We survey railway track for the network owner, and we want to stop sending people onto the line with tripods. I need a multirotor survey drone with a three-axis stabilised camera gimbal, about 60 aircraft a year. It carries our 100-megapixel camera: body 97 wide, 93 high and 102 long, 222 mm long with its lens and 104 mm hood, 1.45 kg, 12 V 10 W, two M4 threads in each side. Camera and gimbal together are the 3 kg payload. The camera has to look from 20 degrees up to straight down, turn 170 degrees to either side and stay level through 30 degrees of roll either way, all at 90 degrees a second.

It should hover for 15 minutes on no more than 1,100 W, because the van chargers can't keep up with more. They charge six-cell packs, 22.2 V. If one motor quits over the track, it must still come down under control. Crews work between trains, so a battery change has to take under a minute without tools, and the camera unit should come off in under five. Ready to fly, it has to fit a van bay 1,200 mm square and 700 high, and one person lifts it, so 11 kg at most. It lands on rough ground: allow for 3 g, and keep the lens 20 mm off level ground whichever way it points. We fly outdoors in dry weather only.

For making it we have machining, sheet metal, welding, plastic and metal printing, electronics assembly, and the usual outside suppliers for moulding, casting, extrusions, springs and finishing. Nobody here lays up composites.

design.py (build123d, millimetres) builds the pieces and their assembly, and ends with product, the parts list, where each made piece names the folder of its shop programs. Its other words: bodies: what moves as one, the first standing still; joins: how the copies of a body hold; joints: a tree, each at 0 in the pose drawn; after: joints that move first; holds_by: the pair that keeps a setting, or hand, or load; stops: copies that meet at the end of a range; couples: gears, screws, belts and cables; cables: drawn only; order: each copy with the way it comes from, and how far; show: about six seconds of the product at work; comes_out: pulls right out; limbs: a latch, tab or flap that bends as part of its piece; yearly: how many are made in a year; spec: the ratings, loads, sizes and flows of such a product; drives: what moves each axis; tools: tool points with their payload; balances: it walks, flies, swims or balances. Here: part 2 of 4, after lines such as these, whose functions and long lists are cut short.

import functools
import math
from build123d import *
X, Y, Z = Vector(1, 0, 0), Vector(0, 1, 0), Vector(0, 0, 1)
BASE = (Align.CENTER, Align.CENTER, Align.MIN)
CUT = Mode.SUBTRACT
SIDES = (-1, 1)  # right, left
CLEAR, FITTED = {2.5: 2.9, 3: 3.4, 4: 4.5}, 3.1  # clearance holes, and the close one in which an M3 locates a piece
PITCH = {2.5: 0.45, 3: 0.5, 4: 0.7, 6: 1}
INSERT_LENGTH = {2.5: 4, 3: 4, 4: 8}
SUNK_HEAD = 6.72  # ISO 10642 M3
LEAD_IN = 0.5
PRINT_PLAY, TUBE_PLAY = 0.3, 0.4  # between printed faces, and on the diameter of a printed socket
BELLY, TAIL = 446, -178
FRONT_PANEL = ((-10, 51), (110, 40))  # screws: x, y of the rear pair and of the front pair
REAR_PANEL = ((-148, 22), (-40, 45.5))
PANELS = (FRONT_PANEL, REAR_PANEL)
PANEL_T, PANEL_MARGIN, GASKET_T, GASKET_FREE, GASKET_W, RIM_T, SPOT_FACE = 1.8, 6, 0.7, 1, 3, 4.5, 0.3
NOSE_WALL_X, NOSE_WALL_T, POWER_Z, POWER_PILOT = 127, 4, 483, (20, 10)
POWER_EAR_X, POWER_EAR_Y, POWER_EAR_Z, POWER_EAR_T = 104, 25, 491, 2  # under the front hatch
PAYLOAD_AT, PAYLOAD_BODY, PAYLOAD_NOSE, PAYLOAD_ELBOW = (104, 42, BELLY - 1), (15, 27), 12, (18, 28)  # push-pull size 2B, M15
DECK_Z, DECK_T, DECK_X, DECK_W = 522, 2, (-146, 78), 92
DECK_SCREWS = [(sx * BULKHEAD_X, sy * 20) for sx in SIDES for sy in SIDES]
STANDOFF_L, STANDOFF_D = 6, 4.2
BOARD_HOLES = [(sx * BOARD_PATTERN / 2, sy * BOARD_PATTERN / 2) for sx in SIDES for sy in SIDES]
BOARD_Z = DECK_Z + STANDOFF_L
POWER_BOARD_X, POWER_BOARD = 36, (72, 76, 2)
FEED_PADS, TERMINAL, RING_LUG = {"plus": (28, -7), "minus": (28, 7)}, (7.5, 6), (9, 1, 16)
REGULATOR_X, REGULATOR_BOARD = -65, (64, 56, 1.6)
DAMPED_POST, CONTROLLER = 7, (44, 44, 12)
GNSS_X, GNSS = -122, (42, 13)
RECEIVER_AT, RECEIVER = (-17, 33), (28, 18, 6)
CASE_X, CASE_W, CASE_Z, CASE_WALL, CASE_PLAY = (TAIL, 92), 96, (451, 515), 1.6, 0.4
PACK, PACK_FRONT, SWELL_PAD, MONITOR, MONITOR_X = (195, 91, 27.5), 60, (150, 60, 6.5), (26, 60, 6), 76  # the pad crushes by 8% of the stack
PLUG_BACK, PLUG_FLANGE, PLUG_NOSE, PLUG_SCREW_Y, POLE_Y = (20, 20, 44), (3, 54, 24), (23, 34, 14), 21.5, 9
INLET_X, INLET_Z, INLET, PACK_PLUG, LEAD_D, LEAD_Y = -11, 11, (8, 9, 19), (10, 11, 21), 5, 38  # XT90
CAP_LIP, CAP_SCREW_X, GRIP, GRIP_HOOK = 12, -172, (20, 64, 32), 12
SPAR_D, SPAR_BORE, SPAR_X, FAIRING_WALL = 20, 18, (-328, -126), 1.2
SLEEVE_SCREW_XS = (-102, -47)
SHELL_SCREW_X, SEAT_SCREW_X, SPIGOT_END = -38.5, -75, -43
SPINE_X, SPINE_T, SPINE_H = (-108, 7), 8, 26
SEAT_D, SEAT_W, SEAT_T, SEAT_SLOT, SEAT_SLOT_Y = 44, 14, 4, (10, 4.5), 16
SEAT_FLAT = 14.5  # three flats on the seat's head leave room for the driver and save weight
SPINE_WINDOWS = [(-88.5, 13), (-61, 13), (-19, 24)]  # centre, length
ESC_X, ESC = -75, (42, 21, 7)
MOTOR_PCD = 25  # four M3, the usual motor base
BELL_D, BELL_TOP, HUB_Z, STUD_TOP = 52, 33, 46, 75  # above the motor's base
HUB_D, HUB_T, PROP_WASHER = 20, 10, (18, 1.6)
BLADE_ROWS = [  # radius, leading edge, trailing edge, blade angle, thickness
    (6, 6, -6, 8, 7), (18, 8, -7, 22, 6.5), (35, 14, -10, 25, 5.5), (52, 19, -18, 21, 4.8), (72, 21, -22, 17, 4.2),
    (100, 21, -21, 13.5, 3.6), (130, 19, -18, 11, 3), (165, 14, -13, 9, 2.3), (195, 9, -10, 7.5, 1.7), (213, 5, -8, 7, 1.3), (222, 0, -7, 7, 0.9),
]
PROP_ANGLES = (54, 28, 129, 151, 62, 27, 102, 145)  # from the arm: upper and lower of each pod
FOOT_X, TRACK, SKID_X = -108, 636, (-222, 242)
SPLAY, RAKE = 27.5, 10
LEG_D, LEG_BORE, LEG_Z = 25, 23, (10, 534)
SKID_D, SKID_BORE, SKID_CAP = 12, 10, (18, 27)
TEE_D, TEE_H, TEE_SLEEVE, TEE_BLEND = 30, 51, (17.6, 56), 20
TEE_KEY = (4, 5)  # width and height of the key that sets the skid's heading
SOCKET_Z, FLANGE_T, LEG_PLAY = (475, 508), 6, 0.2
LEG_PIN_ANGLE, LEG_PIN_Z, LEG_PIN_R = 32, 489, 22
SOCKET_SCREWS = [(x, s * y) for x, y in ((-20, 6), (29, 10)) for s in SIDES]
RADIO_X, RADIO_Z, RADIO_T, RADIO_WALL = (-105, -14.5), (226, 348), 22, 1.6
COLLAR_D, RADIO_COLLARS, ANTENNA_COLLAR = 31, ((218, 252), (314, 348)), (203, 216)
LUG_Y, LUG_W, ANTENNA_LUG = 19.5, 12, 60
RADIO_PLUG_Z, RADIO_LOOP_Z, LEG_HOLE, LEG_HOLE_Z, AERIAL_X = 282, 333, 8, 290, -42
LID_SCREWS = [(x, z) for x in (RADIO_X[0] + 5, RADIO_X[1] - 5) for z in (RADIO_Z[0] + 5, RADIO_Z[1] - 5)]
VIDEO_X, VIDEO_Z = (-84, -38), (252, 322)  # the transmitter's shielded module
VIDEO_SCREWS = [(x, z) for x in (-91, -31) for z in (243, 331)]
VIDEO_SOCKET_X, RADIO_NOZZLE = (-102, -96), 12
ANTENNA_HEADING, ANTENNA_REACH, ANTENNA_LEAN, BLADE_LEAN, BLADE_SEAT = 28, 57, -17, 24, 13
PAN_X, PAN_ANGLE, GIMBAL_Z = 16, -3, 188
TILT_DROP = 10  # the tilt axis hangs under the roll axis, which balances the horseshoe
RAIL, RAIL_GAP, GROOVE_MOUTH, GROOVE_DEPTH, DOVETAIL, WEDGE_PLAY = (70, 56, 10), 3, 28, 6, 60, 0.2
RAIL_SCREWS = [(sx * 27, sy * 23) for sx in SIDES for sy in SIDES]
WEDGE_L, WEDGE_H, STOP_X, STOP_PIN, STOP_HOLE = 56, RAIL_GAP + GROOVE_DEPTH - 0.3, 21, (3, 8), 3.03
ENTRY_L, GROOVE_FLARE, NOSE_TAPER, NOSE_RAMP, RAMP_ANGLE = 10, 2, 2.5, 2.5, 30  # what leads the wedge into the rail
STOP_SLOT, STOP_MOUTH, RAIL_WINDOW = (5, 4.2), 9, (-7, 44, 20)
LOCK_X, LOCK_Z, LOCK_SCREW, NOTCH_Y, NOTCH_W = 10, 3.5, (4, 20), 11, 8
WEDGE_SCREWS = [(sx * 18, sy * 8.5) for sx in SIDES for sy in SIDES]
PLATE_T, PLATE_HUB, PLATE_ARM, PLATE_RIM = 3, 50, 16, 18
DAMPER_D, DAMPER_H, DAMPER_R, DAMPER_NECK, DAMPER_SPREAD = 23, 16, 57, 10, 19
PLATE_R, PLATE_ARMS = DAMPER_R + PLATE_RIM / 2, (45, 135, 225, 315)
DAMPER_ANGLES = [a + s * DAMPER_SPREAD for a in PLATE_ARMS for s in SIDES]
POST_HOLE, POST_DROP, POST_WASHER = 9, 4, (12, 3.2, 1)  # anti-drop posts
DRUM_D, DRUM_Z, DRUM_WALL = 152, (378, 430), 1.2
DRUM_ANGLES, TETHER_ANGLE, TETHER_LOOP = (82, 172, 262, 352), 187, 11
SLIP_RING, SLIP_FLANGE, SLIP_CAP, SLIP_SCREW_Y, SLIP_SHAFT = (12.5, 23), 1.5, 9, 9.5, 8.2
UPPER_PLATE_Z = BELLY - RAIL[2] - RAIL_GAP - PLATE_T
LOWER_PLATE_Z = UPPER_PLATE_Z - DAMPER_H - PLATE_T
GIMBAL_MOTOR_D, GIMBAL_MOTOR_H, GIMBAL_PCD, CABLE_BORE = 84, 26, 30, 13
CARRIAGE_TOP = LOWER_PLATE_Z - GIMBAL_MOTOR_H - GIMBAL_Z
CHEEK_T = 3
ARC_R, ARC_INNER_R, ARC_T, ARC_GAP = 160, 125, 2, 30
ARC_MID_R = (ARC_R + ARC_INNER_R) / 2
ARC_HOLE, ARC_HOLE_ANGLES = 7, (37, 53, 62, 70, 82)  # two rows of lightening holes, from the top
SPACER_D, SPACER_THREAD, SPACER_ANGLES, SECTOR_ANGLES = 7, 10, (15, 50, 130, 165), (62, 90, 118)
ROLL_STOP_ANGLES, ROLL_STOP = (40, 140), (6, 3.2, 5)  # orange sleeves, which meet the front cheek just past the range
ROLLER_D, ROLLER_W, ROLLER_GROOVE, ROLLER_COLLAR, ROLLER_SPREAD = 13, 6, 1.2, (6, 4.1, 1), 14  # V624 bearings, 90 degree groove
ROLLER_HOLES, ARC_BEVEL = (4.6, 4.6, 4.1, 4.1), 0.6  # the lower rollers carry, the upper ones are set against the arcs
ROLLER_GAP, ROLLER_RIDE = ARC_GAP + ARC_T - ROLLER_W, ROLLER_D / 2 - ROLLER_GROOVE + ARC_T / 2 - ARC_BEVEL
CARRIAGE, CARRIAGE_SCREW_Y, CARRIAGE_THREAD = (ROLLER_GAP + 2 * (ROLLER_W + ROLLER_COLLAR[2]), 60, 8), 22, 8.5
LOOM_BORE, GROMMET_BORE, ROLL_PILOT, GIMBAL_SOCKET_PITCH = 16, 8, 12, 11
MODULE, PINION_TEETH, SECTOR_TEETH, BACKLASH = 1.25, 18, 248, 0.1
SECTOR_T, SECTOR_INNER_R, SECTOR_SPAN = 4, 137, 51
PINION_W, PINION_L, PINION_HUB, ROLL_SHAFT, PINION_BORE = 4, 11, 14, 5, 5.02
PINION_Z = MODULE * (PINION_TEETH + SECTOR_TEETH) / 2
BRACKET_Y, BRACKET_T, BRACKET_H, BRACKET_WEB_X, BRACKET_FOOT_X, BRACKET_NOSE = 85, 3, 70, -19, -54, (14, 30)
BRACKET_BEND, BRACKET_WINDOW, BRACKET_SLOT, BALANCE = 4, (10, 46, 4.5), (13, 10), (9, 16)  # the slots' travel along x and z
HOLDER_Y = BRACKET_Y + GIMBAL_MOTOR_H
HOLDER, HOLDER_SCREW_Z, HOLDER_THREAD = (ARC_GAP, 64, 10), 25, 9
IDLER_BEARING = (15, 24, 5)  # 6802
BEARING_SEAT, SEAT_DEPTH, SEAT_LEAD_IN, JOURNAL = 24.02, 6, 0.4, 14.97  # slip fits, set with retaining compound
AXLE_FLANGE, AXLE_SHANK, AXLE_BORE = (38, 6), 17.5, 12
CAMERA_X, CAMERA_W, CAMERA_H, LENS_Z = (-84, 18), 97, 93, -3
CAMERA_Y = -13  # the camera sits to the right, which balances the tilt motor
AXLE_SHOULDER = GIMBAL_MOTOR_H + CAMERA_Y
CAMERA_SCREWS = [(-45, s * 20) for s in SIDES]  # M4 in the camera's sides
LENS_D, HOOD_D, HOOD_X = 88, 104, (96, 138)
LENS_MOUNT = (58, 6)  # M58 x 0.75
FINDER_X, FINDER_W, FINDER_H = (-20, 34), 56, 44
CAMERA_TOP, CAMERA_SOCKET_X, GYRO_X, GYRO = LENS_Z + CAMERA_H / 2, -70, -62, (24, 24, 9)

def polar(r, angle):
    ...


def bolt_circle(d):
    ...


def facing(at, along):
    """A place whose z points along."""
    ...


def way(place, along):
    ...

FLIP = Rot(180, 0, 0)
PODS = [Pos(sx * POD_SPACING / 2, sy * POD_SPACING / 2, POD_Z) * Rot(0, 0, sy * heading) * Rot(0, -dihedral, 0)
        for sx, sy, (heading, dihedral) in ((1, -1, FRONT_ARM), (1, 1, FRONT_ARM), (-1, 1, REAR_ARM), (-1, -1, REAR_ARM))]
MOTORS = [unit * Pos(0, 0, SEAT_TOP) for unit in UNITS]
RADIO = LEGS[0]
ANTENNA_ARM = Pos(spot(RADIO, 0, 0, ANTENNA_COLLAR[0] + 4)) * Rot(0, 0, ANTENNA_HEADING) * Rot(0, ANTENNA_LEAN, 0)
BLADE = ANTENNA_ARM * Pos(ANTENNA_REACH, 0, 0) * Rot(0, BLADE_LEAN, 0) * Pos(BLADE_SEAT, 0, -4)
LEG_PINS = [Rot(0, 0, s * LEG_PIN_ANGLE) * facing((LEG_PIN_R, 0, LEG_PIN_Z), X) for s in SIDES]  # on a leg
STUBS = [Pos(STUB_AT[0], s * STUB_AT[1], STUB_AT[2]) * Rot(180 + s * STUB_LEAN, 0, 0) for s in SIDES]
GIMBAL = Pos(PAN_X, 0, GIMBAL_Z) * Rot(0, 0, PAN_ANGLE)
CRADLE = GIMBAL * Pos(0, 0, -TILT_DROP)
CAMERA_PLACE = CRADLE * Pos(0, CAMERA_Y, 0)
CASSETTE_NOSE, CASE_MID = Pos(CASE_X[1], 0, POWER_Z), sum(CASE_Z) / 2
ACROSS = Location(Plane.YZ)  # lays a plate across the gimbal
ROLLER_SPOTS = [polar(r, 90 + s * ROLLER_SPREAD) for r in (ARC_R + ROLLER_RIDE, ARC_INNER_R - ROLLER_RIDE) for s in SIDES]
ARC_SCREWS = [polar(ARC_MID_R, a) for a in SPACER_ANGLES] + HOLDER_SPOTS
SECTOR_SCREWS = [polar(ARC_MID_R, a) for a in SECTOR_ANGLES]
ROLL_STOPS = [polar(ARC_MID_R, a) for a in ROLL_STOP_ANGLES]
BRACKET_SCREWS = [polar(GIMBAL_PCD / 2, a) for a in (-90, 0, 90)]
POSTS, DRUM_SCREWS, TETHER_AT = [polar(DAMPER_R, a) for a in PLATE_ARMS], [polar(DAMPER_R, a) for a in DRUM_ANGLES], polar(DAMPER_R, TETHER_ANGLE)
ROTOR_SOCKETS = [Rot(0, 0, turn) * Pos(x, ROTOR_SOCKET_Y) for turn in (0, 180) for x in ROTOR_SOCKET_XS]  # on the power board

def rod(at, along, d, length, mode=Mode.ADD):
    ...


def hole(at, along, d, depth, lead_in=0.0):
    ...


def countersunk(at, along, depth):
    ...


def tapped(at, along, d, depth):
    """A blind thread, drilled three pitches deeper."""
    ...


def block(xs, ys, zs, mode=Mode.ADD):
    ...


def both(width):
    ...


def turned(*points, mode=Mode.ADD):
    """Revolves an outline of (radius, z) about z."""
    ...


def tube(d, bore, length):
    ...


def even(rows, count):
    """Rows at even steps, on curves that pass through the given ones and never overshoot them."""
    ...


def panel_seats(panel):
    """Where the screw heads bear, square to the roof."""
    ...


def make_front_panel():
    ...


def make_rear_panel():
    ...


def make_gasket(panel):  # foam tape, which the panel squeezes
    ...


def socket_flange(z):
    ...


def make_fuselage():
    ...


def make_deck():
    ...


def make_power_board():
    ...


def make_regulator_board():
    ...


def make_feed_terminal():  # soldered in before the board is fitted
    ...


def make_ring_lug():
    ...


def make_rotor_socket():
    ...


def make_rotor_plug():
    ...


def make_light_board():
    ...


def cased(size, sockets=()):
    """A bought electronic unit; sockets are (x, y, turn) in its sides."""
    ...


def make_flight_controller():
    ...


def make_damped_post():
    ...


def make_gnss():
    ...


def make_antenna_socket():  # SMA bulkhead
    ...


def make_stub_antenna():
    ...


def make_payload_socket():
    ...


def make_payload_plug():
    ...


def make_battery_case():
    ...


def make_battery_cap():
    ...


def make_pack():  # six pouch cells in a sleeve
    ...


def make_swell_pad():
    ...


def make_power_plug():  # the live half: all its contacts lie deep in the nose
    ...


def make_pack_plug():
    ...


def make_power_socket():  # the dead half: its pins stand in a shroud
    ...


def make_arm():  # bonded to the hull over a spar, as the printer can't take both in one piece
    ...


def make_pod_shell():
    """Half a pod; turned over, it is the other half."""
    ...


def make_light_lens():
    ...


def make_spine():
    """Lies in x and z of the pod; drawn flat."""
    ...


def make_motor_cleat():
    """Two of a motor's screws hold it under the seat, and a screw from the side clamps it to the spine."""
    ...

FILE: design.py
def make_motor_seat():
    with BuildPart() as p:
        with BuildSketch() as outline:
            Circle(SEAT_D / 2)
            with Locations((0, SEAT_D / 2 - SEAT_FLAT)):
                Rectangle(2 * SEAT_FLAT, SEAT_D, mode=Mode.INTERSECT)
            with Locations((SPINE_X[0] / 2, 0)):
                Rectangle(-SPINE_X[0], SEAT_W)
            fillet(outline.vertices().filter_by(lambda v: v.X > -SEAT_D), 3)
            fillet(outline.vertices().group_by(Axis.X)[0], 5)
            Circle(6.5, mode=CUT)
            with Locations(*bolt_circle(MOTOR_PCD), (SHELL_SCREW_X, 0), (SEAT_SCREW_X, 0)):
                Circle(CLEAR[3] / 2, mode=CUT)
            with Locations(*[(x, 0) for x in SLEEVE_SCREW_XS]):
                Circle(CLEAR[4] / 2, mode=CUT)
            with Locations((0, SEAT_SLOT_Y)):  # for the motor's leads
                SlotOverall(*SEAT_SLOT, mode=CUT)
            with Locations(*[(x, 0) for x, length in SPINE_WINDOWS[:2]]):
                SlotOverall(16, SEAT_W - 2 * SEAT_T, mode=CUT)
        extrude(amount=SEAT_T)
        countersunk((SEAT_SCREW_X, 0, SEAT_T), -Z, SEAT_T)
    return p.part


def slot_grommet(slot, depth):  # guards the leads that pass a slot
    length, width = slot
    with BuildPart() as p:
        for grow, z, height in ((2, -1, 1), (0.4, 0, depth)):
            with BuildSketch(Plane.XY.offset(z)):
                SlotOverall(length + grow, width + grow)
                SlotOverall(length - 1, width - 1, mode=CUT)
            extrude(amount=height)
    return p.part


def winding(bore, d, z0, z1, slots):
    """A wound stator stack."""
    with BuildPart() as p:
        with BuildSketch(Plane.XY.offset(z0 + 2.5)):
            Circle(d / 4 + 2)
            with PolarLocations(d / 2 - 1, slots):
                Rectangle(1.6, math.pi * d / slots - 2.2)
            Circle(bore / 2, mode=CUT)
        extrude(amount=z1 - z0 - 5)
        with BuildSketch(Plane.YZ.offset(d / 4 + 1)):
            with Locations((0, (z0 + z1) / 2)):
                SlotOverall(z1 - z0, math.pi * d / 2 / slots, rotation=90)
        coil = extrude(amount=d / 4 - 2.4, mode=Mode.PRIVATE)
        with PolarLocations(0, slots):
            add(coil)
    return p.part


def magnets(d, z0, z1, poles):
    with Locations((0, 0, z0)), PolarLocations(d / 2 + 1, poles):
        Box(2, math.pi * d / poles - 1.5, z1 - z0, align=BASE)


def make_motor_base():
    with BuildPart() as p:
        turned((6.5, 0), (21, 0), (21, 4), (8.5, 4), (8.5, 27), (6.5, 27), (6.5, 22), (5.5, 22), (5.5, 5), (6.5, 5))
        for x, y in bolt_circle(MOTOR_PCD):
            hole((x, y, 0), Z, 3, 4)
    return p.part


def make_motor_bell():
    r = BELL_D / 2
    with BuildPart() as p:
        turned((r - 1.5, 7), (r, 7), (r, BELL_TOP - 4), (r - 4.5, BELL_TOP), (8, BELL_TOP), (8, BELL_TOP + 3), (6, BELL_TOP + 5), (6, HUB_Z - 4), (9.5, HUB_Z - 3),
               (9.5, HUB_Z), (3, HUB_Z), (3, STUD_TOP - 0.6), (2.4, STUD_TOP), (0, STUD_TOP), (0, -2.2), (3, -2.2), (3, -0.75), (2.5, -0.75), (2.5, 0), (3, 0),
               (3, 27), (4, 27), (4, BELL_TOP - 2.5), (r - 5, BELL_TOP - 2.5), (r - 1.5, BELL_TOP - 5.5))
        magnets(46, 9, 24, 24)
        with BuildSketch(Plane.XY.offset(BELL_TOP - 5)) as windows:
            Circle(r - 4)
            Circle(9, mode=CUT)
            with PolarLocations(r / 2, 5):
                Rectangle(r, 3.6, mode=CUT)
            fillet(windows.vertices(), 2)
        extrude(amount=5, mode=CUT)
        hole((r, 0, BELL_TOP - 6.5), -X, 3.5, 0.8)
    return p.part


def make_circlip():  # DIN 6799
    with BuildPart() as p:
        add(tube(11, 5, 0.7))
        block((1, 6), both(4.2), (0, 0.7), CUT)
    return p.part


def blade_section(hand, r, lead, trail, angle, thick):
    """A cambered aerofoil across x."""
    slope, chord = math.tan(math.radians(angle)), lead - trail
    points = []
    for k in range(12):
        u = (1 - math.cos(k * math.pi / 6)) / 2
        y = lead - chord * u
        points.append(Vector(r, hand * y, y * slope + 0.14 * chord * u * (1 - u) + thick / 2 * math.sin(k * math.pi / 6) * (1.25 - 0.7 * u)))
    return Wire([Edge.make_spline(points, periodic=True, parameters=list(range(13)))])


def make_propeller(hand):
    """hand 1 turns anticlockwise, seen from above."""
    blade = Solid.make_loft([blade_section(hand, *row) for row in even(BLADE_ROWS, 16)])
    with BuildPart() as p:
        Cylinder(HUB_D / 2, HUB_T)
        with PolarLocations(0, 2):
            add(blade)
        Cylinder(3.05, HUB_T, mode=CUT)
    return p.part


# ---- Landing gear

def make_leg(drilled=False):
    with BuildPart() as p:
        with Locations((0, 0, LEG_Z[0])):
            add(tube(LEG_D, LEG_BORE, LEG_Z[1] - LEG_Z[0]))
        block((-LEG_D, 0), both(TEE_KEY[0] + 0.1), (LEG_Z[0], LEG_Z[0] + TEE_KEY[1] + LEAD_IN), CUT)  # notch and pin holes come from one jig
        for pin in LEG_PINS:
            hole(pin.position, way(pin, -Z), FITTED, LEG_PIN_R - 5)
        if drilled:  # for the radio's cables
            hole((0, 0, LEG_HOLE_Z), -X, LEG_HOLE, LEG_D)
    return p.part


def make_tee():
    d, length = TEE_SLEEVE
    along = Vector(*polar(1, RAKE)[:1], 0, polar(1, RAKE)[1])
    with BuildPart() as p:
        for plane, half_x, half_y in ((Plane(Vector(), x_dir=along, z_dir=along.cross(Y)), length / 2 - 2, d / 2 - 0.5),
                                      (Plane.XY.offset(LEG_Z[0] - 1), TEE_BLEND, TEE_D / 2), (Plane.XY.offset(LEG_Z[0] + 14), TEE_D / 2, TEE_D / 2)):
            with BuildSketch(plane):
                Ellipse(half_x, half_y)
        loft(ruled=True)  # the cup flares into the sleeve
        turned((0, LEG_Z[0] + 14), (TEE_D / 2, LEG_Z[0] + 14), (TEE_D / 2, TEE_H - 0.8), (TEE_D / 2 - 0.8, TEE_H), (0, TEE_H))
        rod(along * -length / 2, along, d, length)
        hole((0, 0, TEE_H), -Z, LEG_D + TUBE_PLAY, TEE_H - LEG_Z[0], LEAD_IN)
        block((-LEG_D / 2 - 1, 3 - LEG_D / 2), both(TEE_KEY[0]), (LEG_Z[0] - 1, LEG_Z[0] + TEE_KEY[1]))
        for s in SIDES:
            hole(along * s * length / 2, along * -s, SKID_D + TUBE_PLAY, length / 2, LEAD_IN)
    return p.part


def make_skid_cap():
    d, length = SKID_CAP
    with BuildPart() as p:
        with Locations((0, 0, 4 - length)):
            Cylinder(d / 2, length, align=BASE)
        fillet(p.edges().sort_by(Axis.Z)[-1], 3.5)
        hole((0, 0, 4 - length), Z, SKID_D - 0.4, length - 4, LEAD_IN)
    return p.part


def make_leg_socket():
    """Bonded to the leg; two screws pass the tube's wall as pins."""
    low, top = SOCKET_Z
    with BuildPart() as p:
        with BuildSketch(Plane.XY.offset(low)) as mouth:
            with Locations((2, 0)):
                Ellipse(18.5, 16)
        loft([mouth.sketch, socket_flange(top)])
        hole((0, 0, low), Z, LEG_D + LEG_PLAY, top - low, LEAD_IN)
        for pin in LEG_PINS:
            hole(pin.position, way(pin, Z), 7, 12)
            hole(pin.position, way(pin, -Z), 4, INSERT_LENGTH[3] + 1)
            hole(pin.position, way(pin, -Z), FITTED, LEG_PIN_R - 5)
        for sx, sy in SOCKET_SCREWS:
            hole((sx, sy, top), -Z, CLEAR[4], FLANGE_T)
            hole((sx, sy, top - FLANGE_T), -Z, 8.6, top - low)
    return p.part


def collar(low, top):
    """A slit collar on the leg, drawn shut by a screw in an insert."""
    z = (low + top) / 2
    rod((0, 0, low), Z, COLLAR_D, top - low)
    block(both(LUG_W), (LEG_D / 2, LUG_Y + 4.5), (z - 5, z + 5))
    hole((0, 0, low), Z, LEG_D + 0.1, top - low, LEAD_IN)
    block(both(1.5), (0, LUG_Y + 5), (low, top), CUT)
    hole((0, LUG_Y, z), X, CLEAR[3], LUG_W / 2)
    hole((0, LUG_Y, z), -X, 4, LUG_W / 2)


def make_radio_case():
    outer, lid = -RADIO_T / 2, RADIO_T / 2 - RADIO_WALL
    with BuildPart() as p:
        block(RADIO_X, (outer, lid), RADIO_Z)
        fillet(p.edges().filter_by(Axis.Y), 2.5)
        chamfer(p.edges().group_by(Axis.Y)[0], 0.8)
        for low, top in RADIO_COLLARS:
            block((RADIO_X[1] - 3, -8), (outer, lid), (max(low, RADIO_Z[0]), top))
            collar(low, top)
        rod((RADIO_X[0], 0, RADIO_PLUG_Z), -X, 13, RADIO_NOZZLE)
        block((RADIO_X[0] + RADIO_WALL, RADIO_X[1] - RADIO_WALL), (outer + RADIO_WALL, lid), (RADIO_Z[0] + RADIO_WALL, RADIO_Z[1] - RADIO_WALL), CUT)
        for x, z in LID_SCREWS:
            rod((x, outer + 1, z), Y, 7.4, lid - outer - 1)
            hole((x, lid, z), -Y, 2.3, 10)
        for x, z in VIDEO_SCREWS:
            rod((x, outer + 1, z), Y, 6, 7)
            hole((x, outer + 8, z), -Y, 1.7, 6.5)
        with BuildSketch(Plane.XZ.offset(-outer)):  # two fields of vents
            with Locations((-64, 258), (-64, 316)), HexLocations(3.2, 8, 4):
                Circle(1.7)
        extrude(amount=-RADIO_WALL, mode=CUT)
        hole((RADIO_X[0] - RADIO_NOZZLE, 0, RADIO_PLUG_Z), X, 6.4, RADIO_NOZZLE + 3, LEAD_IN)
        hole((RADIO_X[0], 2, RADIO_LOOP_Z), X, 4, 3)
        hole((RADIO_X[1], 0, LEG_HOLE_Z), -X, LEG_HOLE, 3)
        hole((AERIAL_X, 3, RADIO_Z[0]), Z, 3.5, 3)
    return p.part


def make_radio_lid():
    with BuildPart() as p:
        with BuildSketch():
            with Locations((sum(RADIO_X) / 2, sum(RADIO_Z) / 2)):
                RectangleRounded(RADIO_X[1] - RADIO_X[0] - 0.4, RADIO_Z[1] - RADIO_Z[0], 2.5)
            with Locations(*LID_SCREWS):
                Circle(1.6, mode=CUT)
            with Locations((sum(RADIO_X) / 2, sum(RADIO_Z) / 2)), GridLocations(0, 9, 1, 7):
                SlotOverall(44, 3, mode=CUT)
        extrude(amount=RADIO_WALL)
    return p.part


def make_leg_grommet():  # guards the radio's cables in the carbon tube
    r = LEG_HOLE / 2 + 0.25
    with BuildPart() as p:
        turned((2.8, -1), (r + 1, -1), (r + 1, 0), (r, 0), (r, 4.8), (r - 0.6, 5.4), (2.8, 5.4))
    return p.part


def make_video_board():
    with BuildPart() as p:
        block((-96, -26), (-3, -1.4), (238, 336))
        block(VIDEO_X, (-1.4, 6), VIDEO_Z)
        rod((VIDEO_SOCKET_X[0], 0, RADIO_PLUG_Z), X, 8, 10)  # its video input
        hole((VIDEO_SOCKET_X[0], 0, RADIO_PLUG_Z), X, 6, VIDEO_SOCKET_X[1] - VIDEO_SOCKET_X[0])
        for x, z in VIDEO_SCREWS:
            hole((x, -3, z), Y, 2.4, 2)
    return p.part


def make_radio_plug():
    nose = RADIO_X[0] - RADIO_NOZZLE - VIDEO_SOCKET_X[1]
    with BuildPart() as p:
        turned((0, nose), (3.01, nose), (3.01, 0), (4, 0), (4, 9), (2.2, 20), (0, 20))
    return p.part


def make_antenna_bracket():
    with BuildPart() as arm:
        seat, (run, drop) = ANTENNA_ARM.inverse() * BLADE, polar(BLADE_SEAT + 10, BLADE_LEAN)
        with BuildLine(Plane.XZ) as bend:
            FilletPolyline((8, 0), (ANTENNA_REACH, 0), (ANTENNA_REACH + run, -drop), radius=8)
        with BuildSketch(Plane.YZ.offset(8)):
            with Locations((0, -1.5)):
                RectangleRounded(10, 5, 1.5)
        sweep(path=bend.line)
        with BuildSketch(Plane.XZ):  # a rib under its root
            Polygon((8, -3), (8, -9), (ANTENNA_REACH - 12, -3), align=None)
        extrude(amount=3, both=True)
        hole(seat.position, way(seat, Z), 5.1, 5)
    with BuildPart() as ring:
        collar(*ANTENNA_COLLAR)
    with BuildPart() as p:
        add(RADIO.inverse() * ANTENNA_ARM * arm.part)
        hole((0, 0, ANTENNA_COLLAR[0] - 10), Z, COLLAR_D - 2, 30)
        add(ring.part, rotation=(0, 0, ANTENNA_LUG))
        hole((0, 0, ANTENNA_COLLAR[1]), Z, COLLAR_D + 1, 20)
    return p.part


def make_blade_antenna():
    with BuildPart() as p:
        block(both(19), both(7), (-52, 0))
        fillet(p.edges().filter_by(Axis.Z), 2.5)
        rod((0, 0, 0), Z, 5, 5)
    return p.part


# ---- Gimbal mount

def flank(depth):
    return depth / math.tan(math.radians(DOVETAIL))


def dovetail_plan(stations, z, depth):
    """An outline through (x, half width), as wide as the flanks make it at a depth."""
    with BuildSketch(Plane.XY.offset(z)) as plan:
        with BuildLine():
            Polyline(*stations, *[(x, -y) for x, y in stations[::-1]], close=True)
        make_face()
        if depth:
            offset(amount=flank(depth), kind=Kind.INTERSECTION)
            Rectangle(2 * stations[-1][0], 2 * GROOVE_MOUTH, mode=Mode.INTERSECT)
    return plan.sketch


def groove_stations():
    end, half = RAIL[0] / 2, GROOVE_MOUTH / 2
    return [(-end, half), (end - ENTRY_L, half), (end, half + GROOVE_FLARE)]


def make_release_rail():
    """z = 0 is the face with the groove, which flares at the front."""
    length, width, height = RAIL
    with BuildPart() as p:
        with BuildSketch():
            RectangleRounded(length, width, 4)
        extrude(amount=height)
        loft([dovetail_plan(groove_stations(), z, z) for z in (0, GROOVE_DEPTH)], ruled=True, mode=CUT)
        with BuildSketch():
            with Locations((RAIL_WINDOW[0], 0)):
                RectangleRounded(*RAIL_WINDOW[1:], 7)
        extrude(amount=height, mode=CUT)
        for x, y in RAIL_SCREWS:
            countersunk((x, y, 0), Z, height)
        hole((STOP_X, 0, 0), Z, STOP_HOLE, height)
        hole((LOCK_X, width / 2, LOCK_Z), -Y, 4, width / 2)
    return p.part


def wedge_stations():
    end, half = WEDGE_L / 2, GROOVE_MOUTH / 2 - flank(RAIL_GAP) - WEDGE_PLAY
    return [(-end, half - NOSE_TAPER), (ENTRY_L - end, half), (end, half)]


def wedge_plan():
    """The wedge from above, with its sharp top edges cut back; the lock screw presses on the notch's floor."""
    with BuildSketch() as plan:
        add(dovetail_plan(wedge_stations(), 0, WEDGE_H - 0.9))
        fillet(plan.vertices().filter_by(lambda v: abs(v.X) > WEDGE_L / 2 - 1), 2)
        with Locations((LOCK_X, NOTCH_Y + NOTCH_W)):
            RectangleRounded(NOTCH_W, 2 * NOTCH_W, 2.3, mode=CUT)
    return plan.sketch


def make_release_wedge():
    """z = 0 lies on the upper damper plate. Its tapered nose goes in first; turned round, it butts on the stop pin."""
    nose, ramp, (slot, deep) = -WEDGE_L / 2, NOSE_RAMP / math.tan(math.radians(RAMP_ANGLE)), STOP_SLOT
    with BuildPart() as p:
        loft([dovetail_plan(wedge_stations(), z, z) for z in (0, WEDGE_H)], ruled=True)
        extrude(wedge_plan(), WEDGE_H, dir=Z, mode=Mode.INTERSECT)
        with BuildSketch(Plane.XZ):
            Polygon((nose, WEDGE_H - NOSE_RAMP), (nose + ramp, WEDGE_H), (nose, WEDGE_H), align=None)
        extrude(amount=GROOVE_MOUTH, both=True, mode=CUT)
        with BuildSketch(Plane.XY.offset(WEDGE_H - deep)):  # the stop pin runs along a slot to its end
            SlotCenterPoint((nose, 0), (STOP_X + (STOP_PIN[0] - slot) / 2, 0), slot)
            Polygon((nose, -STOP_MOUTH / 2), (nose + ENTRY_L, -slot / 2), (nose + ENTRY_L, slot / 2), (nose, STOP_MOUTH / 2), align=None)
        extrude(amount=deep, mode=CUT)
        for x, y in WEDGE_SCREWS:
            hole((x, y, 0), Z, 3, WEDGE_H)
    return p.part


def damper_plate(rims, holes):
    """A cross whose arms end in pieces of a rim; rims are pairs of angles, holes are (diameter, places)."""
    with BuildPart() as p:
        with BuildSketch() as outline:
            Circle(PLATE_HUB / 2)
            with PolarLocations(DAMPER_R / 2, len(PLATE_ARMS), PLATE_ARMS[0]):
                Rectangle(DAMPER_R, PLATE_ARM)
            for start, end in rims:
                SlotArc(Edge.make_three_point_arc(*[polar(DAMPER_R, a) for a in (start, (start + end) / 2, end)]), PLATE_RIM)
            fillet(outline.edges().filter_by(GeomType.LINE).vertices(), 3)
            for d, places in ((DAMPER_NECK, [polar(DAMPER_R, a) for a in DAMPER_ANGLES]), *holes):
                with Locations(*places):
                    Circle(d / 2, mode=CUT)
        extrude(amount=PLATE_T)
    return p.part


def make_upper_plate():
    return damper_plate([(a - DAMPER_SPREAD, a + DAMPER_SPREAD) for a in PLATE_ARMS], [(CLEAR[3], WEDGE_SCREWS + POSTS)])


def make_lower_plate():
    rims = [(a - DAMPER_SPREAD, end) for a, end in zip(PLATE_ARMS, DRUM_ANGLES)]  # they run on to the drum's screws, and at the rear to the tether's hole
    rims[1:3] = [(rims[1][0], rims[2][1])]
    return damper_plate(rims, [(CLEAR[3], [*bolt_circle(GIMBAL_PCD), *DRUM_SCREWS, TETHER_AT]), (POST_HOLE, POSTS), (SLIP_RING[0] + 0.3, [(0, 0)]),
                               (2.5, [(0, s * SLIP_SCREW_Y) for s in SIDES])])


def make_damper():
    neck, top, knob = DAMPER_NECK / 2, DAMPER_H + PLATE_T, 1.5  # low knobs, which pass under the rail
    with BuildPart() as p:
        with BuildSketch(Plane.XZ):
            with BuildLine():
                Polyline((neck + 3, DAMPER_H), (neck, DAMPER_H), (neck, top), (neck + 2, top), (neck - 1, top + knob), (3, top + knob), (3, -PLATE_T - knob), (neck - 1, -PLATE_T - knob),
                         (neck + 2, -PLATE_T), (neck, -PLATE_T), (neck, 0), (neck + 3, 0))
                ThreePointArc((neck + 3, 0), (DAMPER_D / 2, DAMPER_H / 2), (neck + 3, DAMPER_H))
            make_face()
        revolve(axis=Axis.Z)
    return p.part


def make_slip_ring():
    """Its flange lies on z = 0, and its case hangs in the pan motor's shaft."""
    d, length = SLIP_RING
    with BuildPart() as p:
        with BuildSketch():
            SlotOverall(2 * SLIP_SCREW_Y + 6, d, rotation=90)
            with Locations(*[(0, s * SLIP_SCREW_Y) for s in SIDES]):
                Circle(CLEAR[2.5] / 2, mode=CUT)
        extrude(amount=SLIP_FLANGE)
        rod((0, 0, -length), Z, d, length + SLIP_CAP)
        hole((0, 0, -length), Z, SLIP_SHAFT + 0.1, length - 2)
    return p.part


def make_slip_rotor():
    with BuildPart() as p:
        rod((0, 0, -2.1), -Z, SLIP_SHAFT, PLATE_T + GIMBAL_MOTOR_H + 2)
        chamfer(p.edges().sort_by(Axis.Z)[0], LEAD_IN)
    return p.part


def make_drum():
    r, (low, top) = DRUM_D / 2, DRUM_Z
    lug = LOWER_PLATE_Z + PLATE_T
    with BuildPart() as p:
        turned((r - DRUM_WALL, low), (r, low), (r, top - 1), (r - 1, top), (PLATE_R + 4, top), (PLATE_R + 4, top - DRUM_WALL), (r - DRUM_WALL, top - DRUM_WALL))
        with Locations((0, 0, lug)), Locations(*[Rot(0, 0, a) * Pos((DAMPER_R - 4 + r - 0.7) / 2, 0) for a in DRUM_ANGLES]):
            Box(r - 0.7 - DAMPER_R + 4, 7, 8, align=BASE)
        for x, y in DRUM_SCREWS:
            hole((x, y, lug), Z, 2.3, 8)
        block((PLATE_R, r), both(9), (lug + 2, top), CUT)  # the loom's notch
    return p.part


# ---- Gimbal

def make_gimbal_stator():
    r = GIMBAL_MOTOR_D / 2
    with BuildPart() as p:
        turned((CABLE_BORE / 2, 0), (r - 1, 0), (r, 1), (r, 8), (r - 1.5, 8), (r - 1.5, 3), (19, 3), (19, 7), (14.5, 7), (14.5, 20), (12, 20), (12, 15), (11, 15), (11, 11),
               (12, 11), (12, 1.2), (CABLE_BORE / 2, 1.2))
        for x, y in bolt_circle(GIMBAL_PCD):
            hole((x, y, 0), Z, 3, 7)
    return p.part


def make_gimbal_rotor():
    r, top = GIMBAL_MOTOR_D / 2, GIMBAL_MOTOR_H
    with BuildPart() as p:
        turned((CABLE_BORE / 2, 3.4), (9.5, 3.4), (9.5, 4.9), (8.5, 4.9), (8.5, 6), (7.5, 6), (7.5, 20), (8.5, 20), (8.5, 20.5), (18, 20.5), (18, top - 2), (r - 2.5, top - 2), (r - 2.5, 8.5), (r, 8.5),
               (r, top - 1.5), (r - 1.5, top), (CABLE_BORE / 2, top))
        magnets(GIMBAL_MOTOR_D - 8.6, 11, 20, 28)
        for x, y in bolt_circle(GIMBAL_PCD):
            hole((x, y, top), -Z, 3, 5.5)
    return p.part


def make_roll_stator():
    with BuildPart() as p:
        turned((2.6, 2), (ROLL_PILOT / 2 - 0.05, 2), (ROLL_PILOT / 2 - 0.05, 0), (19, 0), (20, -1), (20, -25), (19, -26), (0, -26), (0, -21), (2.6, -21), (2.6, -19), (10.5, -19), (10.5, -6), (2.6, -6))
        for x, y in bolt_circle(MOTOR_PCD):
            hole((x, y, 0), -Z, 3, 5.5)
    return p.part


def make_roll_rotor():
    tip = CHEEK_T + (CARRIAGE[0] - ARC_GAP) / 2 + 0.5 + PINION_L
    with BuildPart() as p:
        turned((0, -20.9), (ROLL_SHAFT / 2, -20.9), (ROLL_SHAFT / 2, -18.9), (10, -18.9), (10, -6.1), (ROLL_SHAFT / 2, -6.1), (ROLL_SHAFT / 2, tip - 0.4), (2, tip), (0, tip))
        block(both(ROLL_SHAFT), (ROLL_SHAFT / 2 - 0.5, ROLL_SHAFT), (tip - 7, tip), CUT)
    return p.part


def make_gimbal_controller():
    with BuildPart() as p:
        add(cased((56, 36, 14), [(s * 28, k * GIMBAL_SOCKET_PITCH, 0) for s in SIDES for k in (-1, 0, 1)]))
        for x, y in bolt_circle(MOTOR_PCD):
            hole((x, y, 0), Z, 3, 6)
    return p.part


def make_carriage():
    length, width, height = CARRIAGE
    with BuildPart() as p:
        with BuildSketch():
            RectangleRounded(length, width, 2)
            Circle(LOOM_BORE / 2, mode=CUT)
            with Locations(*bolt_circle(GIMBAL_PCD)):
                Circle(CLEAR[3] / 2, mode=CUT)
            with Locations((0, -CARRIAGE_SCREW_Y), (0, CARRIAGE_SCREW_Y)):
                RectangleRounded(14, 10, 3.5, mode=CUT)
        extrude(amount=height)
        for sx in SIDES:
            for sy in SIDES:
                tapped((sx * length / 2, sy * CARRIAGE_SCREW_Y, height / 2), X * -sx, 3, CARRIAGE_THREAD)
    return p.part


def make_grommet():  # guards the cables in the carriage and the motor holder
    r, bore, height = LOOM_BORE / 2, GROMMET_BORE / 2, CARRIAGE[2]
    with BuildPart() as p:
        turned((bore, -1), (r + 1.5, -1), (r + 1.5, 0), (r + 0.25, 0), (r + 0.25, height - 1), (r - 0.5, height - 0.5), (bore, height - 0.5))
    return p.part


def make_cheek():
    with BuildPart() as p:
        with BuildSketch() as outline:
            with BuildLine():
                upper, lower = ROLLER_SPOTS[0], ROLLER_SPOTS[2]
                half = [(CARRIAGE[1] / 2 + 2, CARRIAGE_TOP), (upper[0] + 9, upper[1]), (lower[0] + 5, lower[1] - 7), (lower[0] - 6, lower[1] - 7), (lower[0] - 13, ARC_INNER_R + 1)]
                Polyline(*half, *[(-y, z) for y, z in half[::-1]], close=True)
            make_face()
            fillet(outline.vertices(), 5)
            for at, d in zip(ROLLER_SPOTS, ROLLER_HOLES):
                with Locations(at):
                    Circle(d / 2, mode=CUT)
            with Locations((0, PINION_Z)):
                Circle(ROLL_PILOT / 2, mode=CUT)
                with Locations(*bolt_circle(MOTOR_PCD)):
                    Circle(CLEAR[3] / 2, mode=CUT)
            with Locations(*[(s * CARRIAGE_SCREW_Y, CARRIAGE_TOP - CARRIAGE[2] / 2) for s in SIDES]):
                Circle(CLEAR[3] / 2, mode=CUT)
            with Locations((0, 140)):
                SlotOverall(56, 14, mode=CUT)
            with Locations((-27, 176), (27, 176)):
                Circle(7, mode=CUT)
        extrude(amount=CHEEK_T)
    return p.part


def make_roller():
    r, middle, deep = ROLLER_D / 2, ROLLER_W / 2, ROLLER_GROOVE
    with BuildPart() as p:
        turned((2, 0), (r, 0), (r, middle - deep), (r - deep, middle), (r, middle + deep), (r, ROLLER_W), (2, ROLLER_W))
    return p.part


def spacer(length, d):
    with BuildPart() as p:
        Cylinder(SPACER_D / 2, length, align=BASE)
        chamfer(p.edges().filter_by(GeomType.CIRCLE), 0.3)
        hole((0, 0, 0), Z, d - PITCH[d], length)
        hole((0, 0, 0), Z, d, SPACER_THREAD)
        hole((0, 0, length), -Z, d, SPACER_THREAD)
    return p.part


def make_arc_spacer():
    return spacer(ARC_GAP, 3)


def make_roller_spacer():
    return spacer(ROLLER_GAP, 4)


def make_arc():
    """One side of the horseshoe. Its bevelled rims are the roll axis' track."""
    inner, foot = HOLDER_Y + 0.5, -HOLDER[1] / 2 - TILT_DROP - 2
    knee = (inner, math.sqrt(ARC_INNER_R ** 2 - inner ** 2))
    with BuildPart() as p:
        with BuildSketch() as outline:
            with BuildLine():
                heel = polar(ARC_R, -4)
                ThreePointArc(heel, (0, ARC_R), (-heel[0], heel[1]))
                ThreePointArc(knee, (0, ARC_INNER_R), (-knee[0], knee[1]))
                for s in SIDES:
                    Polyline(*[(s * y, z) for y, z in (heel, (inner + 14, foot), (inner, foot), knee)])
            make_face()
            fillet(outline.vertices(), 4)
            for s in SIDES:
                with BuildSketch(mode=CUT) as window:
                    Polygon(*[(s * y, z) for y, z in ((127, -35), (153, -4), (153, 8), (127, 8))][::s], align=None)
                    fillet(window.vertices(), 3.5)
            with Locations(*ARC_SCREWS, *SECTOR_SCREWS, *ROLL_STOPS):
                Circle(FITTED / 2, mode=CUT)
            with Locations(*[polar(r, 90 + s * a) for s in SIDES for r in (ARC_R - 8, ARC_INNER_R + 9) for a in ARC_HOLE_ANGLES]):
                Circle(ARC_HOLE / 2, mode=CUT)
            for s in SIDES:
                SlotArc(Edge.make_three_point_arc(*[polar(ARC_MID_R, 90 + s * a) for a in (7, 14, 21)]), 17, mode=CUT)
        extrude(amount=ARC_T)
        chamfer([edge for side in p.faces().filter_by(Plane.XY) for edge in side.outer_wire().edges()], ARC_BEVEL)
    return p.part

def tooth_gap(teeth):
    """The gap between two involute teeth of 20 degrees, on +x."""
    pitch = MODULE * teeth / 2
    base, root, tip = pitch * math.cos(math.radians(20)), pitch - 1.25 * MODULE, pitch + 1.2 * MODULE

    def involute(r):
        angle = math.acos(base / r)
        return math.tan(angle) - angle

    start = max(base, root)
    radii = [start + (tip - start) * k / 5 for k in range(6)]
    turns = [math.degrees((math.pi * MODULE / 2 + BACKLASH) / 2 / pitch + involute(r) - involute(pitch)) for r in radii]
    with BuildSketch() as gap:
        with BuildLine():
            for s in SIDES:
                Spline(*[polar(r, s * t) for r, t in zip(radii, turns)])
            Line(polar(tip, turns[-1]), polar(tip, -turns[-1]))
            floor = [polar(start, turns[0])] + [polar(root, turns[0])] * (root < start)
            Polyline(*floor, *[(x, -y) for x, y in floor[::-1]])
        make_face()
    return gap.sketch


def sector_blank():
    half, tip = 360 / SECTOR_TEETH * (SECTOR_SPAN + 1) / 2, MODULE * (SECTOR_TEETH / 2 + 1)
    with BuildSketch() as blank:
        with BuildLine():
            for r in (SECTOR_INNER_R, tip):
                ThreePointArc(polar(r, 90 - half), (0, r), polar(r, 90 + half))
            for s in SIDES:
                Line(polar(SECTOR_INNER_R, 90 + s * half), polar(tip, 90 + s * half))
        make_face()
    return blank.sketch


def make_sector():
    step = 360 / SECTOR_TEETH
    with BuildPart() as p:
        with BuildSketch():
            add(sector_blank())
            with PolarLocations(0, SECTOR_SPAN + 2, 90 - step * (SECTOR_SPAN + 1) / 2, step * (SECTOR_SPAN + 2)):
                add(tooth_gap(SECTOR_TEETH), mode=CUT)
            with Locations(*SECTOR_SCREWS):
                Circle(1.5, mode=CUT)
        extrude(amount=SECTOR_T)
    return p.part


def make_pinion():
    spread = math.degrees(0.9 * BACKLASH / (MODULE * PINION_TEETH / 2))
    with BuildPart() as p:
        for k, s in enumerate(SIDES):
            with BuildSketch(Plane.XY.offset(k * PINION_W / 2)):
                Circle(MODULE * (PINION_TEETH / 2 + 1))
                with PolarLocations(0, PINION_TEETH, 180 / PINION_TEETH - 90 + s * spread):
                    add(tooth_gap(PINION_TEETH), mode=CUT)
            extrude(amount=PINION_W / 2)
        Cylinder(PINION_HUB / 2, PINION_L, align=BASE)
        hole((0, 0, 0), Z, PINION_BORE, PINION_L, 0.3)
        hole((0, 0, (PINION_W + PINION_L) / 2), Y, 3, PINION_HUB / 2)
    return p.part


def holder():
    """A block between the horseshoe's ends; z = 0 faces the camera."""
    width, height, thick = HOLDER
    with BuildPart() as p:
        with BuildSketch():
            RectangleRounded(width, height, 2)
        extrude(amount=thick)
        for sx in SIDES:
            for sy in SIDES:
                tapped((sx * width / 2, sy * HOLDER_SCREW_Z, thick / 2), X * -sx, 3, HOLDER_THREAD)
    return p.part


def make_motor_holder():
    with BuildPart() as p:
        add(holder())
        hole((0, 0, 0), Z, LOOM_BORE, HOLDER[2])
        for x, y in bolt_circle(GIMBAL_PCD):
            hole((x, y, 0), Z, CLEAR[3], HOLDER[2])
    return p.part


def make_bearing_holder():
    with BuildPart() as p:
        add(holder())
        hole((0, 0, 0), Z, IDLER_BEARING[1] - 2, HOLDER[2])
        hole((0, 0, 0), Z, BEARING_SEAT, SEAT_DEPTH, SEAT_LEAD_IN)
    return p.part


def make_stub_axle():
    (d, thick), journal, shank, bore, shoulder = AXLE_FLANGE, JOURNAL / 2, AXLE_SHANK / 2, AXLE_BORE / 2, AXLE_SHOULDER
    end = shoulder + IDLER_BEARING[2] + 1
    with BuildPart() as p:
        turned((bore, 0), (d / 2, 0), (d / 2, thick), (shank + 1, thick), (shank, thick + 1), (shank, shoulder), (journal, shoulder), (journal, end - LEAD_IN),
               (journal - LEAD_IN, end), (bore, end))
        for x, y in bolt_circle(GIMBAL_PCD):
            hole((x, y, 0), Z, 3, thick)
    return p.part


def z_bracket(cheek_y):
    """A Z of sheet: a round cheek on the tilt axis, a web, and a foot on the camera's side. y = 0 is the camera's middle."""
    t, foot_y, half = BRACKET_T, CAMERA_W / 2, BRACKET_H / 2
    nose_x, nose_r = BRACKET_NOSE
    with BuildPart() as p:
        with BuildSketch() as plan:
            with BuildLine():
                Polyline((nose_x + nose_r, cheek_y), (BRACKET_WEB_X, cheek_y), (BRACKET_WEB_X, foot_y + t), (BRACKET_FOOT_X, foot_y + t), (BRACKET_FOOT_X, foot_y),
                         (BRACKET_WEB_X + t, foot_y), (BRACKET_WEB_X + t, cheek_y - t), (nose_x + nose_r, cheek_y - t), close=True)
            make_face()
            for corners, radius in ((((BRACKET_WEB_X, cheek_y), (BRACKET_WEB_X + t, foot_y)), BRACKET_BEND + t),
                                    (((BRACKET_WEB_X + t, cheek_y - t), (BRACKET_WEB_X, foot_y + t)), BRACKET_BEND)):
                fillet([plan.vertices().sort_by_distance((*corner, 0))[0] for corner in corners], radius)
        extrude(amount=half, both=True)
        extrude(Plane.XZ * bracket_side(), -cheek_y, dir=-Y, mode=Mode.INTERSECT)
        with BuildSketch(Plane.YZ.offset(BRACKET_WEB_X)):  # the camera's cable passes the web
            with Locations(((foot_y + cheek_y) / 2, 0)):
                RectangleRounded(*BRACKET_WINDOW)
        extrude(amount=t, mode=CUT)
    return p.part


def make_camera_bracket():
    return z_bracket(BRACKET_Y)


def make_motor_bracket():
    return z_bracket(BRACKET_Y - CAMERA_Y)


def bracket_side():
    """The bracket as seen along the tilt axis, with the slots that set the balance."""
    half, (nose_x, nose_r), bend = BRACKET_H / 2, BRACKET_NOSE, BRACKET_WEB_X + BRACKET_T + BRACKET_BEND
    touch = 90 - math.degrees(math.atan2(half, nose_x - bend) - math.asin(nose_r / math.hypot(half, nose_x - bend)))
    dx, dz = polar(nose_r, touch)
    with BuildSketch() as side:
        with BuildLine():
            Polyline((nose_x + dx, dz), (bend, half), (BRACKET_FOOT_X, half), (BRACKET_FOOT_X, -half), (bend, -half), (nose_x + dx, -dz))
            ThreePointArc((nose_x + dx, -dz), (nose_x + nose_r, 0), (nose_x + dx, dz))
        make_face()
        fillet(side.vertices().group_by(Axis.X)[0], 6)
        SlotOverall(*BRACKET_SLOT, mode=CUT)
        with Locations(*BRACKET_SCREWS):
            SlotCenterToCenter(BALANCE[0], CLEAR[3], mode=CUT)
        with Locations(*CAMERA_SCREWS):
            SlotCenterToCenter(BALANCE[1], CLEAR[4], rotation=90, mode=CUT)
    return side.sketch


def make_camera():
    with BuildPart() as p:
        block(CAMERA_X, both(CAMERA_W), (CAMERA_TOP - CAMERA_H, CAMERA_TOP))
        chamfer(p.edges().filter_by(Axis.X), 6)
        for s in SIDES:
            for x, z in CAMERA_SCREWS:
                hole((x, s * CAMERA_W / 2, z), Y * -s, 4, 9)
            hole((FINDER_X[0] - 7, s * 14, CAMERA_TOP), -Z, 4, 9)
        with Locations((CAMERA_X[0], 0, LENS_Z)), GridLocations(0, 9, 1, 8):  # cooling ribs
            Box(5, 4, 70, mode=CUT)
        hole((CAMERA_X[1], 0, LENS_Z), -X, LENS_MOUNT[0], LENS_MOUNT[1] + 2)
        rod((CAMERA_SOCKET_X, -CAMERA_W / 2, 0), -Y, 12, 3)  # the loom's socket
    return p.part


def make_lens():
    start, r = CAMERA_X[1], LENS_D / 2
    rear, front = (x - start for x in HOOD_X)
    grooves = [point for z in (14, 22, 30) for point in ((r, z), (r - 1.2, z), (r - 1.2, z + 2), (r, z + 2))]
    with BuildPart() as p:
        turned((0, 0), (r - 4, 0), (r - 4, 5), (r, 7), *grooves, (r, rear - 3), (HOOD_D / 2, rear), (HOOD_D / 2, front - 1), (HOOD_D / 2 - 1, front), (HOOD_D / 2 - 2.5, front),
               (HOOD_D / 2 - 4, rear + 4), (30, rear), (30, rear - 4), (0, rear - 4))
        rod((0, 0, 0), -Z, *LENS_MOUNT)
    return p.part


def make_front_glass():
    with BuildPart() as p:
        with BuildSketch(Plane.XZ):
            with BuildLine():
                Polyline((0, 9), (0, 0), (30, 0), (30, 3))
                TangentArc((0, 9), (30, 3), tangent=(1, 0))
            make_face()
        revolve(axis=Axis.Z)
    return p.part


def make_finder():
    """The aiming camera on top of the survey camera."""
    with BuildPart() as p:
        block(FINDER_X, both(FINDER_W), (0, FINDER_H))
        chamfer(p.edges().group_by(Axis.Z)[-1].sort_by(Axis.X)[-1], 7)
        block((FINDER_X[0] - 13, FINDER_X[0]), both(42), (0, 3))
        for s in SIDES:
            hole((FINDER_X[0] - 7, s * 14, 0), Z, CLEAR[4], 3)
        hole((FINDER_X[1], 0, 20), -X, 15, 4)
    return p.part


def make_finder_lens():
    with BuildPart() as p:
        turned((0, 0), (7.5, 0), (7.5, 5.5), (5.5, 5.5), (4, 3.5), (0, 4.2))
    return p.part


# ---- Standard parts

def screw(head, d, length):
    """ISO 7380 button, ISO 4762 cap, ISO 10642 countersunk and tapping screws."""
    r, tip = d / 2, 0.12 * d
    crown, top = {"button": ([(r, 0), (0.95 * d, 0), (0.95 * d, 0.1 * d), (0.8 * d, 0.32 * d), (0.4 * d, 0.55 * d)], 0.55 * d),
                  "cap": ([(r, 0), (0.875 * d, 0), (0.875 * d, 0.9 * d), (0.79 * d, d)], d),
                  "sunk": ([(r, r - SUNK_HEAD / 2), (SUNK_HEAD / 2, 0)], 0),
                  "tapping": ([(r, 0), (0.95 * d, 0), (0.95 * d, 0.48 * d), (0.62 * d, 0.82 * d)], 0.82 * d)}[head]
    point = [(0.1 * d, -length), (r, 0.8 * d - length)] if head == "tapping" else [(r - tip, -length), (r, tip - length)]
    with BuildPart() as p:
        turned((0, -length), *point, *crown, (0, top))
        with BuildSketch(Plane.XY.offset(top)):
            RegularPolygon(0.36 * d, 6)
        extrude(amount=-0.35 * d, mode=CUT)
    return p.part


def lock_nut(d, flats, body, height):  # ISO 10511
    with BuildPart() as p:
        with BuildSketch():
            RegularPolygon(flats / 2, 6, major_radius=False)
        extrude(amount=body)
        turned((0, body), (0.47 * flats, body), (0.4 * flats, height), (0, height))
        hole((0, 0, 0), Z, d, height)
    return p.part


def insert(d):
    """A heat-set insert under z = 0."""
    with BuildPart() as p:
        with Locations((0, 0, -INSERT_LENGTH[d])):
            add(tube(d + 1, d, INSERT_LENGTH[d]))
    return p.part


def dowel(d, length):  # ISO 2338
    with BuildPart() as p:
        Cylinder(d / 2, length, align=BASE)
        chamfer(p.edges().filter_by(GeomType.CIRCLE), 0.3)
    return p.part


def set_screw():  # ISO 4026 M3x5
    with BuildPart() as p:
        turned((0, -5), (1.15, -5), (1.5, -4.64), (1.5, 0), (0, 0))
    return p.part


# ---- Assembly

def along_y(at, sign=1):
    return Location(Plane(at, x_dir=X, z_dir=Y * sign))


def copies(name, count, first=1):
    return [f"{name}-{first + k}" for k in range(count)]


if __name__ == "__main__":
    button = functools.cache(functools.partial(screw, "button"))
    sunk = functools.cache(functools.partial(screw, "sunk"))
    tapping = functools.cache(functools.partial(screw, "tapping"))
    m3_insert, m4_insert, panel_insert = insert(3), insert(4), insert(2.5)
    arm, spar, spine, seat, shell = make_arm(), tube(SPAR_D, SPAR_BORE, SPAR_X[1] - SPAR_X[0]), make_spine(), make_motor_seat(), make_pod_shell()
    motor_base, motor_winding, motor_bell, motor_bearing, circlip = make_motor_base(), winding(17, 45.6, 6, 27, 18), make_motor_bell(), tube(13, 6, 5), make_circlip()
    cleat, esc, light_lens, light_board = make_motor_cleat(), cased(ESC), make_light_lens(), make_light_board()
    upper_propeller, lower_propeller = make_propeller(1), make_propeller(-1)
    prop_washer, prop_nut, m3_nut = tube(PROP_WASHER[0], 6.4, PROP_WASHER[1]), lock_nut(6, 10, 5.2, 7), lock_nut(3, 5.5, 2.4, 4)
    standoff, damped_post, receiver = tube(STANDOFF_D, 3, STANDOFF_L), make_damped_post(), cased(RECEIVER)
    antenna_socket, stub_antenna, pack = make_antenna_socket(), make_stub_antenna(), make_pack()
    tee, skid, skid_cap, leg_socket = make_tee(), tube(SKID_D, SKID_BORE, SKID_X[1] - SKID_X[0] - 8), make_skid_cap(), make_leg_socket()
    damper, cheek, roller, arc = make_damper(), make_cheek(), make_roller(), make_arc()
    feed_terminal, ring_lug, pack_plug = make_feed_terminal(), make_ring_lug(), make_pack_plug()
    arc_spacer, roller_spacer, roller_collar, stop_sleeve = make_arc_spacer(), make_roller_spacer(), tube(*ROLLER_COLLAR), tube(*ROLL_STOP)
    rotor_socket, rotor_plug, lead_grommet, grommet = make_rotor_socket(), make_rotor_plug(), slot_grommet(SEAT_SLOT, SEAT_T - 0.5), make_grommet()
    post_z = LOWER_PLATE_Z - POST_DROP
    post_spacer, post_washer = tube(5, 3.2, UPPER_PLATE_Z - post_z), tube(*POST_WASHER)
    gimbal_stator, gimbal_rotor, gimbal_winding = make_gimbal_stator(), make_gimbal_rotor(), winding(29, GIMBAL_MOTOR_D - 9, 8.5, 20.3, 24)
    gimbal_bearing, encoder = tube(IDLER_BEARING[1], IDLER_BEARING[0], IDLER_BEARING[2]), tube(24, CABLE_BORE, 1.6)

    seats = [place for panel in PANELS for place in panel_seats(panel)]
    rotors = [motor * Rot(0, 0, angle * (-1) ** k) for k, (motor, angle) in enumerate(zip(MOTORS, PROP_ANGLES))]
    hubs = [rotor * Pos(0, 0, HUB_Z + HUB_T / 2) for rotor in rotors]
    stack, mount, rail = Pos(POWER_BOARD_X, 0, BOARD_Z), Pos(PAN_X, 0, 0), Pos(PAN_X, 0, BELLY - RAIL[2])
    across = GIMBAL * ACROSS
    faces = [across * Rot(0, 180, 0), across]  # rear and front: z points away from the gimbal's middle
    cheek_out = CARRIAGE[0] / 2 + CHEEK_T
    roll_motor = across * Pos(0, PINION_Z, -cheek_out)
    pinion = across * Pos(0, PINION_Z, 0.5 - ARC_GAP / 2)
    pan_motor, tilt_motor = GIMBAL * Pos(0, 0, CARRIAGE_TOP), CRADLE * along_y((0, HOLDER_Y, 0), -1)
    holders = [CRADLE * along_y((0, s * HOLDER_Y, 0), s) for s in SIDES]
    lens = CAMERA_PLACE * Pos(CAMERA_X[1], 0, LENS_Z) * Rot(0, 90, 0)
    finder, axle = CAMERA_PLACE * Pos(0, 0, CAMERA_TOP), CAMERA_PLACE * along_y((0, -BRACKET_Y, 0), -1)
    feeds = [stack * Pos(x, y, POWER_BOARD[2]) for x, y in FEED_PADS.values()]
    slip_ring = mount * Pos(0, 0, LOWER_PLATE_Z + PLATE_T)

    assembly = Compound(children=[
        Location() * make_fuselage(),  # Fuselage-1
        Location() * make_front_panel(),  # Front panel-1
        Location() * make_rear_panel(),  # Rear panel-1
        Location() * make_gasket(FRONT_PANEL),  # Front gasket-1
        Location() * make_gasket(REAR_PANEL),  # Rear gasket-1
        *[place * Pos(0, 0, -PANEL_T) * panel_insert for place in seats],  # Panel insert
        *[place * button(2.5, 6) for place in seats],  # Panel screw
        *[Pos(x, y, DECK_Z) * m3_insert for x, y in DECK_SCREWS],  # Deck insert
        Pos(0, 0, DECK_Z) * make_deck(),  # Deck-1
        *[Pos(x, y, DECK_Z + DECK_T) * button(3, 6) for x, y in DECK_SCREWS],  # Deck screw
        *[Pos(centre + x, y, DECK_Z) * standoff for centre in (POWER_BOARD_X, REGULATOR_X) for x, y in BOARD_HOLES],  # Standoff
        stack * make_power_board(),  # Power board-1
        *[stack * socket * Pos(0, 0, POWER_BOARD[2]) * rotor_socket for socket in ROTOR_SOCKETS],  # Rotor socket
        *[stack * socket * Pos(0, 0, POWER_BOARD[2]) * rotor_plug for socket in ROTOR_SOCKETS],  # Rotor plug
        *[feed * feed_terminal for feed in feeds],  # Feed terminal
        *[feed * Pos(0, 0, TERMINAL[1]) * ring_lug for feed in feeds],  # Ring lug
        *[feed * Pos(0, 0, TERMINAL[1] + RING_LUG[1]) * button(4, 6) for feed in feeds],  # Terminal screw
        *[stack * Pos(x, y, POWER_BOARD[2]) * damped_post for x, y in BOARD_HOLES],  # Damped post
        stack * Pos(0, 0, POWER_BOARD[2] + DAMPED_POST) * make_flight_controller(),  # Flight controller-1
        *[stack * Pos(x, y, POWER_BOARD[2] + DAMPED_POST + 3) * button(3, 8) for x, y in BOARD_HOLES],  # Controller screw
        Pos(REGULATOR_X, 0, BOARD_Z) * make_regulator_board(),  # Regulator board-1
        *[Pos(REGULATOR_X + x, y, BOARD_Z + REGULATOR_BOARD[2]) * button(3, 6) for x, y in BOARD_HOLES],  # Board screw
        Pos(GNSS_X, 0, DECK_Z + DECK_T) * make_gnss(),  # Satellite receiver-1
        *[Pos(RECEIVER_AT[0], s * RECEIVER_AT[1], DECK_Z + DECK_T) * receiver for s in SIDES],  # Control receiver
        *[stub * antenna_socket for stub in STUBS],  # Antenna socket
        *[stub * stub_antenna for stub in STUBS],  # Stub antenna
        Pos(PAYLOAD_AT) * make_payload_socket(),  # Payload socket-1
        Pos(PAYLOAD_AT) * make_payload_plug(),  # Payload plug-1
        *[Pos(POWER_EAR_X, s * POWER_EAR_Y, POWER_EAR_Z) * m3_insert for s in SIDES],  # Power insert
        Pos(NOSE_WALL_X, 0, POWER_Z) * make_power_socket(),  # Power socket-1
        *[Pos(POWER_EAR_X, s * POWER_EAR_Y, POWER_EAR_Z + POWER_EAR_T) * button(3, 6) for s in SIDES],  # Power screw
        Location() * make_battery_case(),  # Battery case-1
        Location() * make_battery_cap(),  # Battery cap-1
        *[along_y((CAP_SCREW_X, s * (CASE_W / 2 - CASE_WALL), CASE_MID), s) * m3_insert for s in SIDES],  # Cap insert
        *[along_y((CAP_SCREW_X, s * CASE_W / 2, CASE_MID), s) * button(3, 6) for s in SIDES],  # Cap screw
        *[Pos(PACK_FRONT - PACK[0] / 2, 0, z) * pack for z in (CASE_Z[0] + CASE_WALL, CASE_Z[1] - CASE_WALL - PACK[2])],  # Battery pack
        Pos(PACK_FRONT - PACK[0] / 2, 0, CASE_MID) * make_swell_pad(),  # Swell pad-1
        CASSETTE_NOSE * make_power_plug(),  # Power plug-1
        *[CASSETTE_NOSE * facing((0, s * PLUG_SCREW_Y, 0), X) * m3_insert for s in SIDES],  # Plug insert
        *[CASSETTE_NOSE * facing((PLUG_FLANGE[0], s * PLUG_SCREW_Y, 0), X) * button(3, 8) for s in SIDES],  # Plug screw
        *[CASSETTE_NOSE * turn * Pos(INLET_X, PLUG_BACK[1] / 2, INLET_Z) * pack_plug for turn in (FLIP, Location())],  # Pack plug
        Pos(MONITOR_X, 0, CASE_Z[0] + CASE_WALL) * cased(MONITOR),  # Battery monitor-1

        *[pod * arm for pod in PODS],  # Arm
        *[pod * facing((SPAR_X[0], 0, 0), X) * spar for pod in PODS],  # Spar
        *[pod * along_y((0, SPINE_T / 2, 0), -1) * spine for pod in PODS],  # Spine
